Crews who set up wafer robots, probers and dicing saws, and the schools that train them, need wafers to practise on. Finished processor wafers are scarce and confidential. They need a patterned silicon wafer that is carried, probed and sawn like a finished one, though it computes nothing. Demand is 20,000 a year.

It travels in a 25-place pod whose shelves are 10 mm apart, with tips 250 mm apart. An aligner reads the rim and seats a 3 mm pin in the notch. The prober and saw recipes exist: they step 21.5 mm across and 31.4 mm along the notch's diameter. The middle die is centred 1.7 mm from the wafer's centre, away from the notch. How each step is divided is free.

At each step, trainees first measure a set of test lines and then check the die's contacts. Needles leave marks 0.07 mm wide and 0.15 mm long, the length along the notch's diameter, and travel 0.05 mm past first touch. The saw blade is 0.04 mm wide and runs within 0.05 mm of its line. Trainees should recognise the main blocks of an eight-core processor by eye. The wafer meets pure water and short oxygen plasma cleans.

| Item | Target or limit |
|---|---|
| Bare body, SEMI M1 | 300 ± 0.2 mm across, 0.775 ± 0.025 mm thick; 90° notch, 1.0 to 1.25 mm deep |
| Finished thickness | 0.9 mm at most |
| Finished mass | 150 g at most |
| Free bow, -40 to 125 °C | 0.2 mm at most |
| Bare front edge, in from the 300 mm circle | 1.5 mm at least |
| Complete steps, 3 mm or more inside the rim | 70 at least |
| Circuits in a complete step | 6 in the die and 10 test lines, at least |
| Resistance of each circuit, up to 125 °C | 1.5 ohm at most |
| Saw lanes | Straight, 0.2 mm wide or more, no metal |

The designer's answer:

**What the wafer has to survive**

The body's outside is fixed by SEMI M1, so the freedom lies in what goes on it. Silicon of that size weighs π × 150² × 0.775 mm³ × 0.00233 g/mm³ = 128 g. The limits leave about 20 g and, over a body at its thickest, 0.1 mm for everything added.

The pod is a mild load. Half the wafer's weight, 0.63 N, acts 61 mm inboard of a shelf tip. That gives 38 N·mm on a section modulus of 30 mm³, or about 1.3 MPa on average across the middle. The sag is well under 1 mm, against a 10 mm shelf pitch.

Bow is the harder case. A film that pulls on one face bends the disc, and for this silicon each newton per metre of unbalanced pull gives 3 × 0.15² / (180 GPa × 0.000775²) = 0.62 µm. The 0.2 mm limit therefore allows some 320 N/m in all, less the body's own warp.

**Pattern on the silicon, not in it**

The pattern could be engraved. A groove 0.1 mm deep would leave 0.675 mm of silicon and raise the bending stress by (0.775 / 0.675)² = 1.32, before counting the sharp corner. The saw lanes also run along the crystal's cleavage directions, so each groove would be a ready-made break line.

A flexible printed circuit could be bonded on instead. At 0.1 mm thick it uses all the room over a thick body and leaves none for glue. A pull of only 10 MPa in it makes 1,000 N/m, or 0.6 mm of bow.

Thin films on a whole, polished disc remain. From the silicon up, the front has 5 µm of resin insulator, 8 µm aluminium circuits and a 10 µm resin top coat. The back has 13 µm of the same resin. Only the disc and the top coat are solids in the model so far; the aluminium is a flat outline, and the insulator and back film are thicknesses alone.

**Keeping a coated disc flat**

The top coat covers 77% of each field, so the front carries 5 + 0.77 × 10 = 12.7 µm of resin on average. With a bare back and 50 MPa of cured-in stress, that is 635 N/m and 0.39 mm of bow, twice the limit. The 13 µm back film cuts the difference to 0.3 µm, or about 0.01 mm of bow.

The aluminium has no partner on the back, so there must be little of it. A full 8 µm sheet yielding at 100 MPa would pull 800 N/m and bow the wafer 0.5 mm. Separate lines and pads cover 2.6% of the field and add about 0.013 mm.

Partial fields run out to the edge ring, so that the coat stays even over the face.

**Dividing the step**

Test lines could lie in the saw lanes, which would leave the whole step to the die. But their 0.3 mm pads don't fit a 0.25 mm lane, and the blade would run through metal. Giving up whole dies for test fields would leave most steps without test lines.

So each 31.4 mm step is split into a 27 mm die and a 4.4 mm strip. The fields repeat every 21.5 mm across, and the middle die sits 1.7 mm from the centre, away from the notch, so the map matches the recipes. The strip is just long enough for two rows of test windows, 3.6 mm over both, with 0.275 mm of coat and half a lane at each side. Side by side, the strips form ten bands across the wafer, square to the notch's radius.

Lanes are 0.25 mm wide. With a 0.04 mm blade running 0.05 mm off its line, 0.055 mm remains to the coat. The seal ring, a 0.05 mm aluminium line round each die, stands 0.15 mm further in.

**Circuits that needles can find**

Each die has eight pairs of pads, four at each end, and a line joins each pair. The window over a pad is 0.25 × 1.1 mm. Between 20 and 125 °C, silicon grows 147 × 105 × 2.6e-6 = 0.04 mm at the outermost dies. Half a needle mark adds 0.035 mm, which leaves 0.05 mm to the window's side. Lengthwise on a 0.3 mm test pad, 0.15 - 0.04 - 0.075 = 0.035 mm is left.

The aluminium is 0.08 mm larger than the window all round, so the coat holds down the pad's edges. The pad lies 2 µm below the coat's face, well within the needles' 50 µm of travel.

The strip carries twelve test lines, 0.05 mm wide. The longest has 8.9 mm between its pads: 2.8e-5 ohm·mm × 8.9 / (0.05 × 0.008) = 0.62 ohm, or about 0.9 ohm at 125 °C. Aluminium 1 µm thick would give eight times that and miss the limit.

**A face that can be read**

Thirty windows in each die's coat outline the bus and the memories of eight cores, in four mirrored pairs. The narrowest is 0.4 mm wide, which the eye resolves at half a metre.

**Rim and notch**

The notch is 1.1 mm deep with a 0.9 mm root radius. A 3 mm pin touches both 90° flanks and clears the root by 0.25 mm. Shoulders of 0.5 mm radius lead into the rim. All outer edges have a 0.3 mm radius, because a sharp silicon edge chips and a chip can start a cleavage.

The front films stop at 148 mm radius. This leaves a 2 mm ring for edge grippers, of which 1.7 mm is flat.

**Making 20,000 a year**

The body is a slice of pulled crystal, bought notched and 0.975 mm thick. Grinding brings it to 0.835 mm and shapes the notch and rim. A chemical-mechanical lap then takes 0.03 mm a side, to remove the grinding cracks, and polishing follows. This asks for one edge profile all round and two plain faces.

The insulator and back film are printed. Aluminium is deposited through a resist mask, which suits one repeated field at this volume.

The top coat is a photosensitive epoxy, poured on, spread by spinning, exposed, developed and cured. Its windows can then be small and square-cornered, but the webs between them need width to stay put; the narrowest between whole windows is 0.2 mm. No fasteners or other bought parts are needed.

**Order of build**

Grind, lap, polish and clean the slice. Print the back film and the insulator, deposit the aluminium and clean again. The top coat goes on last, since it must overlap the pads, and it bonds as it cures.

**Check against the brief**

- **Bare body:** met by design, at 300 mm, 0.775 mm and a 90° notch 1.1 mm deep.
- **Finished thickness:** met, at 0.803 mm, or 0.828 mm on the thickest body.
- **Mass:** met, at about 130 g with 2 g of resin, or 134 g on the thickest body.
- **Bow:** to be tested. Substrate warp of 0.03 mm, resin imbalance of 0.01, aluminium of 0.013 and a back film 10% off its thickness (0.04) add up to about 0.1 mm. The resin's stress, above all at -40 °C, is assumed.
- **Bare edge:** met, at 2 mm from the circle. At the notch, the coat comes within 0.9 mm of the root.
- **Complete steps:** met, with 79. Another four dies that far in are whole but have a cut strip.
- **Circuits:** met, with eight pairs and twelve test lines.
- **Resistance:** met by calculation, at 0.9 ohm. Needle contact comes on top, and may exceed the 0.08 ohm of a pad pair, so the pairs serve for continuity only.
- **Lanes:** met, at 0.25 mm and free of metal. The blade still cuts the thin insulator, the back film and a 0.5 mm square of coat at each crossing.
- **Block recognition:** to be tested for contrast.
- **Water and plasma:** to be tested. A long oxygen clean would strip the resin, and in the lanes and block windows only 5 µm of it covers the silicon. Over the aluminium the coat is just 2 µm thick, so the loss per clean must be measured to set how many the wafer bears.

The wafer remains as brittle as any polished one, and won't bear a drop or a hand's full force.

design.py (build123d, millimetres) builds the pieces and their assembly, and ends with product, the parts list, where each made piece names the folder of its shop programs. Its other words: bodies: what moves as one, the first standing still; joins: how the copies of a body hold; order: each copy with the way it comes from, and how far; in_place: wound, tied or threaded where it sits; yearly: how many are made in a year; spec: the ratings, loads, sizes and flows of such a product; tolerances: datums, sizes and fits that matter, by piece.

FILE: design.py
from math import hypot, sqrt

from build123d import *
from build123d import SkipClean


# Substrate: SEMI M1, wafer 300, whole and polished under all films. Its front looks up, its notch lies on its own -y.
DIAMETER = 300
THICKNESS = 0.775  # SEMI M1
CRYSTAL = {"face": "(100)", "notch": "<110>", "within_deg": 1, "dopant": "boron"}  # SEMI M1
WARP, THICKNESS_VARIATION = 0.03, 0.005  # of the polished substrate, at most
RIM_RADIUS = 0.3  # on both edges of rim and notch
NOTCH_DEPTH = 1.1  # SEMI M1: 1.0 to 1.25, opening at 90 degrees
NOTCH_RADIUS = 0.9  # root
SHOULDER_RADIUS = 0.5  # where the notch meets the rim
EDGE_RING = 2  # bare, for grippers and shelves
PROBE_C = [-40, 125]  # on the prober's chuck

INSULATOR = 0.005
METAL = 0.008  # aluminium, on under 3% of the fields
TOP_COAT = 0.01  # on 77% of the fields
BACK_FILM = 0.013  # of the same resin as insulator and top coat, whose pull it balances

# A field is one die and, beyond it, one strip of a test band
PITCH_X, PITCH_Y = 21.5, 31.4
COLUMNS, ROWS = 15, 11
MAP_SHIFT = 1.7  # of the middle die, away from the notch
DIE_LENGTH = 27
LANE = 0.25  # free of metal and top coat, for the saw
TIE = 0.5  # of top coat, left where lanes cross
LINE = 0.05  # width of lines and seal ring
SEAL_INSET = 0.15  # of the seal ring from the lane
PAD = (0.25, 1.1)  # window of a die's pad
PAD_LAP = 0.08  # of the top coat over a pad's edge
PAD_PAIRS, PAD_PITCH = 4, 1.6  # at each end of a die; a line joins each pair
PAD_ROW = (-1.6, 12.4)  # middle of a row
TEST_PAD = 0.3  # square, at both ends of each test line

# Windows in the top coat are (x, y, width, length). They give the main blocks only
QUARTER_Y = 6.2  # from the middle of a die to the middle of a pair of cores
CACHE = (2, 0, 1.2, 3.2)  # from the middle of the pair; the two cores share it
CORE = [(5.8, 0.5, 5.3, 0.6), (2.2, 4.6, 1.2, 1.6), (3.7, 3.2, 0.4, 3.8)]  # memory of one core; the other mirrors it
BUS = (6.3, 0, 5.6, 0.4)  # from the middle of a die, to each side
TESTS = [(-5.4, 1.5, 9.8, 0.5), (-5.4, 0.6, 9.8, 0.6),  # from the middle of a strip; upper row
         (0.3, 1, 1, 1.6), (3.7, 1, 5.2, 1.6), (8.4, 1, 3.8, 1.6),
         (-9.4, -0.9, 1.8, 1.8), (-7.6, -0.9, 1.2, 1.8), (-5.8, -0.9, 1.8, 1.8),  # lower row
         (-3, -0.9, 3.2, 1.8), (1.7, -0.9, 5.6, 1.8), (7.8, -0.4, 5, 0.7), (7.8, -1.4, 5, 0.8)]

RADIUS = DIAMETER / 2
RING_RADIUS = RADIUS - EDGE_RING
NOTCH_CENTRE = -RADIUS + NOTCH_DEPTH - NOTCH_RADIUS  # y of the root's arc
STRIP_Y = PITCH_Y / 2
QUARTER = {(x, QUARTER_Y + side * y, *size) for x, y, *size in [CACHE, *CORE] for side in (-1, 1)}
FIELDS = [(p.position.X, p.position.Y + MAP_SHIFT) for p in GridLocations(PITCH_X, PITCH_Y, COLUMNS, ROWS)]
PAIRS = [(PAD_ROW[0] + p.position.X, p.position.Y) for p in GridLocations(2 * PAD_PITCH, 2 * PAD_ROW[1], PAD_PAIRS, 2)]


def outline():
    """The disc; its notch is the rounded corner of a square."""
    with BuildSketch() as disc:
        Circle(RADIUS)
        with Locations((0, NOTCH_CENTRE - sqrt(2) * NOTCH_RADIUS)):
            RectangleRounded(4 * NOTCH_RADIUS, 4 * NOTCH_RADIUS, NOTCH_RADIUS, rotation=45, mode=Mode.SUBTRACT)
        fillet(disc.vertices().sort_by(Axis.Y)[:2], SHOULDER_RADIUS)
    return disc.sketch


def field_metal():
    """Lines and pads of one field: each pair of pads is a circuit of its own."""
    with BuildSketch() as metal:
        # Seal ring
        width, length = (size - LANE - 2 * SEAL_INSET for size in (PITCH_X, DIE_LENGTH))
        Rectangle(width, length)
        Rectangle(width - 2 * LINE, length - 2 * LINE, mode=Mode.SUBTRACT)
        # Pads of the die
        with Locations(PAIRS):
            Rectangle(PAD_PITCH, LINE)
            with GridLocations(PAD_PITCH, 0, 2, 1):
                Rectangle(*(size + 2 * PAD_LAP for size in PAD))
        # Test lines, each along its window
        for x, y, *size in TESTS:
            span = max(size) - 2 * TEST_PAD
            with Locations(Location((x, STRIP_Y + y), 0 if size[0] > size[1] else 90)):
                Rectangle(span, LINE)
                with GridLocations(span, 0, 2, 1):
                    Rectangle(TEST_PAD, TEST_PAD)
    return metal.sketch


def field_coat():
    """The top coat of one field, out to the middle of its lanes."""
    with BuildSketch() as coat:
        # Die and strip, each inside its lanes and with a tie at each corner
        for y, length in ((0, DIE_LENGTH), (STRIP_Y, PITCH_Y - DIE_LENGTH)):
            with Locations((0, y)):
                Rectangle(PITCH_X, length)
                with GridLocations(PITCH_X, 0, 2, 1):
                    Rectangle(LANE, length - TIE, mode=Mode.SUBTRACT)
                with GridLocations(0, length, 1, 2):
                    Rectangle(PITCH_X - TIE, LANE, mode=Mode.SUBTRACT)
        # Pads
        with Locations(PAIRS), GridLocations(PAD_PITCH, 0, 2, 1):
            Rectangle(*PAD, mode=Mode.SUBTRACT)
        # Blocks of the die, mirrored both ways
        for x, y, *size in [BUS, *QUARTER]:
            with GridLocations(2 * x, 2 * y, 2, 2):
                Rectangle(*size, mode=Mode.SUBTRACT)
        # Test structures
        for x, y, *size in TESTS:
            with Locations((x, STRIP_Y + y)):
                Rectangle(*size, mode=Mode.SUBTRACT)
    return coat.sketch


def make_wafer():
    with BuildPart() as wafer:
        extrude(outline(), amount=THICKNESS)
        fillet(wafer.edges().filter_by(Plane.XY), RIM_RADIUS)
    return wafer.part


def make_top_coat():
    """Fields stepped all over the front, and cut off at the edge ring."""
    with BuildPart() as field:
        extrude(field_coat(), amount=TOP_COAT)
    corners = [(v.X, v.Y) for v in field.vertices()]
    fields = []
    for x, y in FIELDS:
        radii = [hypot(x + u, y + v) for u, v in corners]
        if min(radii) < RING_RADIUS:
            copy = Pos(x, y) * field.solid()
            fields += [copy] if max(radii) < RING_RADIUS else (copy & Cylinder(RING_RADIUS, THICKNESS)).solids()
    with SkipClean():  # each field keeps its own faces
        return fields[0].fuse(*fields[1:], glue=True)


if __name__ == "__main__":
    assembly = Compound(children=[
        Location((0, 0, 0), (0, 0, 90)) * make_wafer(),  # Wafer-1
        Location((0, 0, THICKNESS), (0, 0, 90)) * make_top_coat(),  # Top coat-1
    ])

product = {
    "name": "Patterned silicon wafer, 300 mm",  # is handled, probed and diced as one, but has no transistors
    "yearly": 20000,
    "pieces": {"Wafer": {"folder": "wafer", "material": "crystal silicon", "finish": "#3d383c polished silicon"},
               "Top coat": {"folder": "top_coat", "material": "cast epoxy", "finish": "#8a8468 glossy plastic"}},
    "bodies": {"wafer": ["Wafer-1", "Top coat-1"]},
    "joins": [["Top coat-1", "Wafer-1", "glue"]],  # the resin bonds as it cures
    "order": [{"put": ["Wafer-1"]}, {"put": ["Top coat-1"], "in_place": "poured"}],
    # SEMI M1 diameter, thickness and flatness; the farthest lane that the saw steps to
    "tolerances": {"Wafer": {"general": "ISO 2768-fH",
                             "datums": [[0, 0, 0], [RADIUS, 0, THICKNESS / 2]],
                             "features": [{"at": [RADIUS, 0, THICKNESS / 2], "size": [-0.2, 0.2]},
                                          {"at": [0, 0, THICKNESS], "place": 0.025},
                                          {"at": [0, 0, 0], "place": WARP / 2}]},
                   "Top coat": {"features": [{"at": [((COLUMNS - 2) * PITCH_X - LANE) / 2, MAP_SHIFT, TOP_COAT / 2],
                                              "place": 0.05}]}},
    "spec": {"wafer": DIAMETER, "size": [DIAMETER, DIAMETER, THICKNESS + TOP_COAT], "grams": 128,
             "crystal": CRYSTAL, "warp": WARP, "thickness_variation": THICKNESS_VARIATION,
             "mates": [["Wafer-1", "wafer 300"]],
             "wetted": ["Wafer-1", "Top coat-1"], "meets": ["DI water", "O2 plasma"],  # once finished: dicing, cleaning
             "range_c": PROBE_C, "celsius": PROBE_C},
}
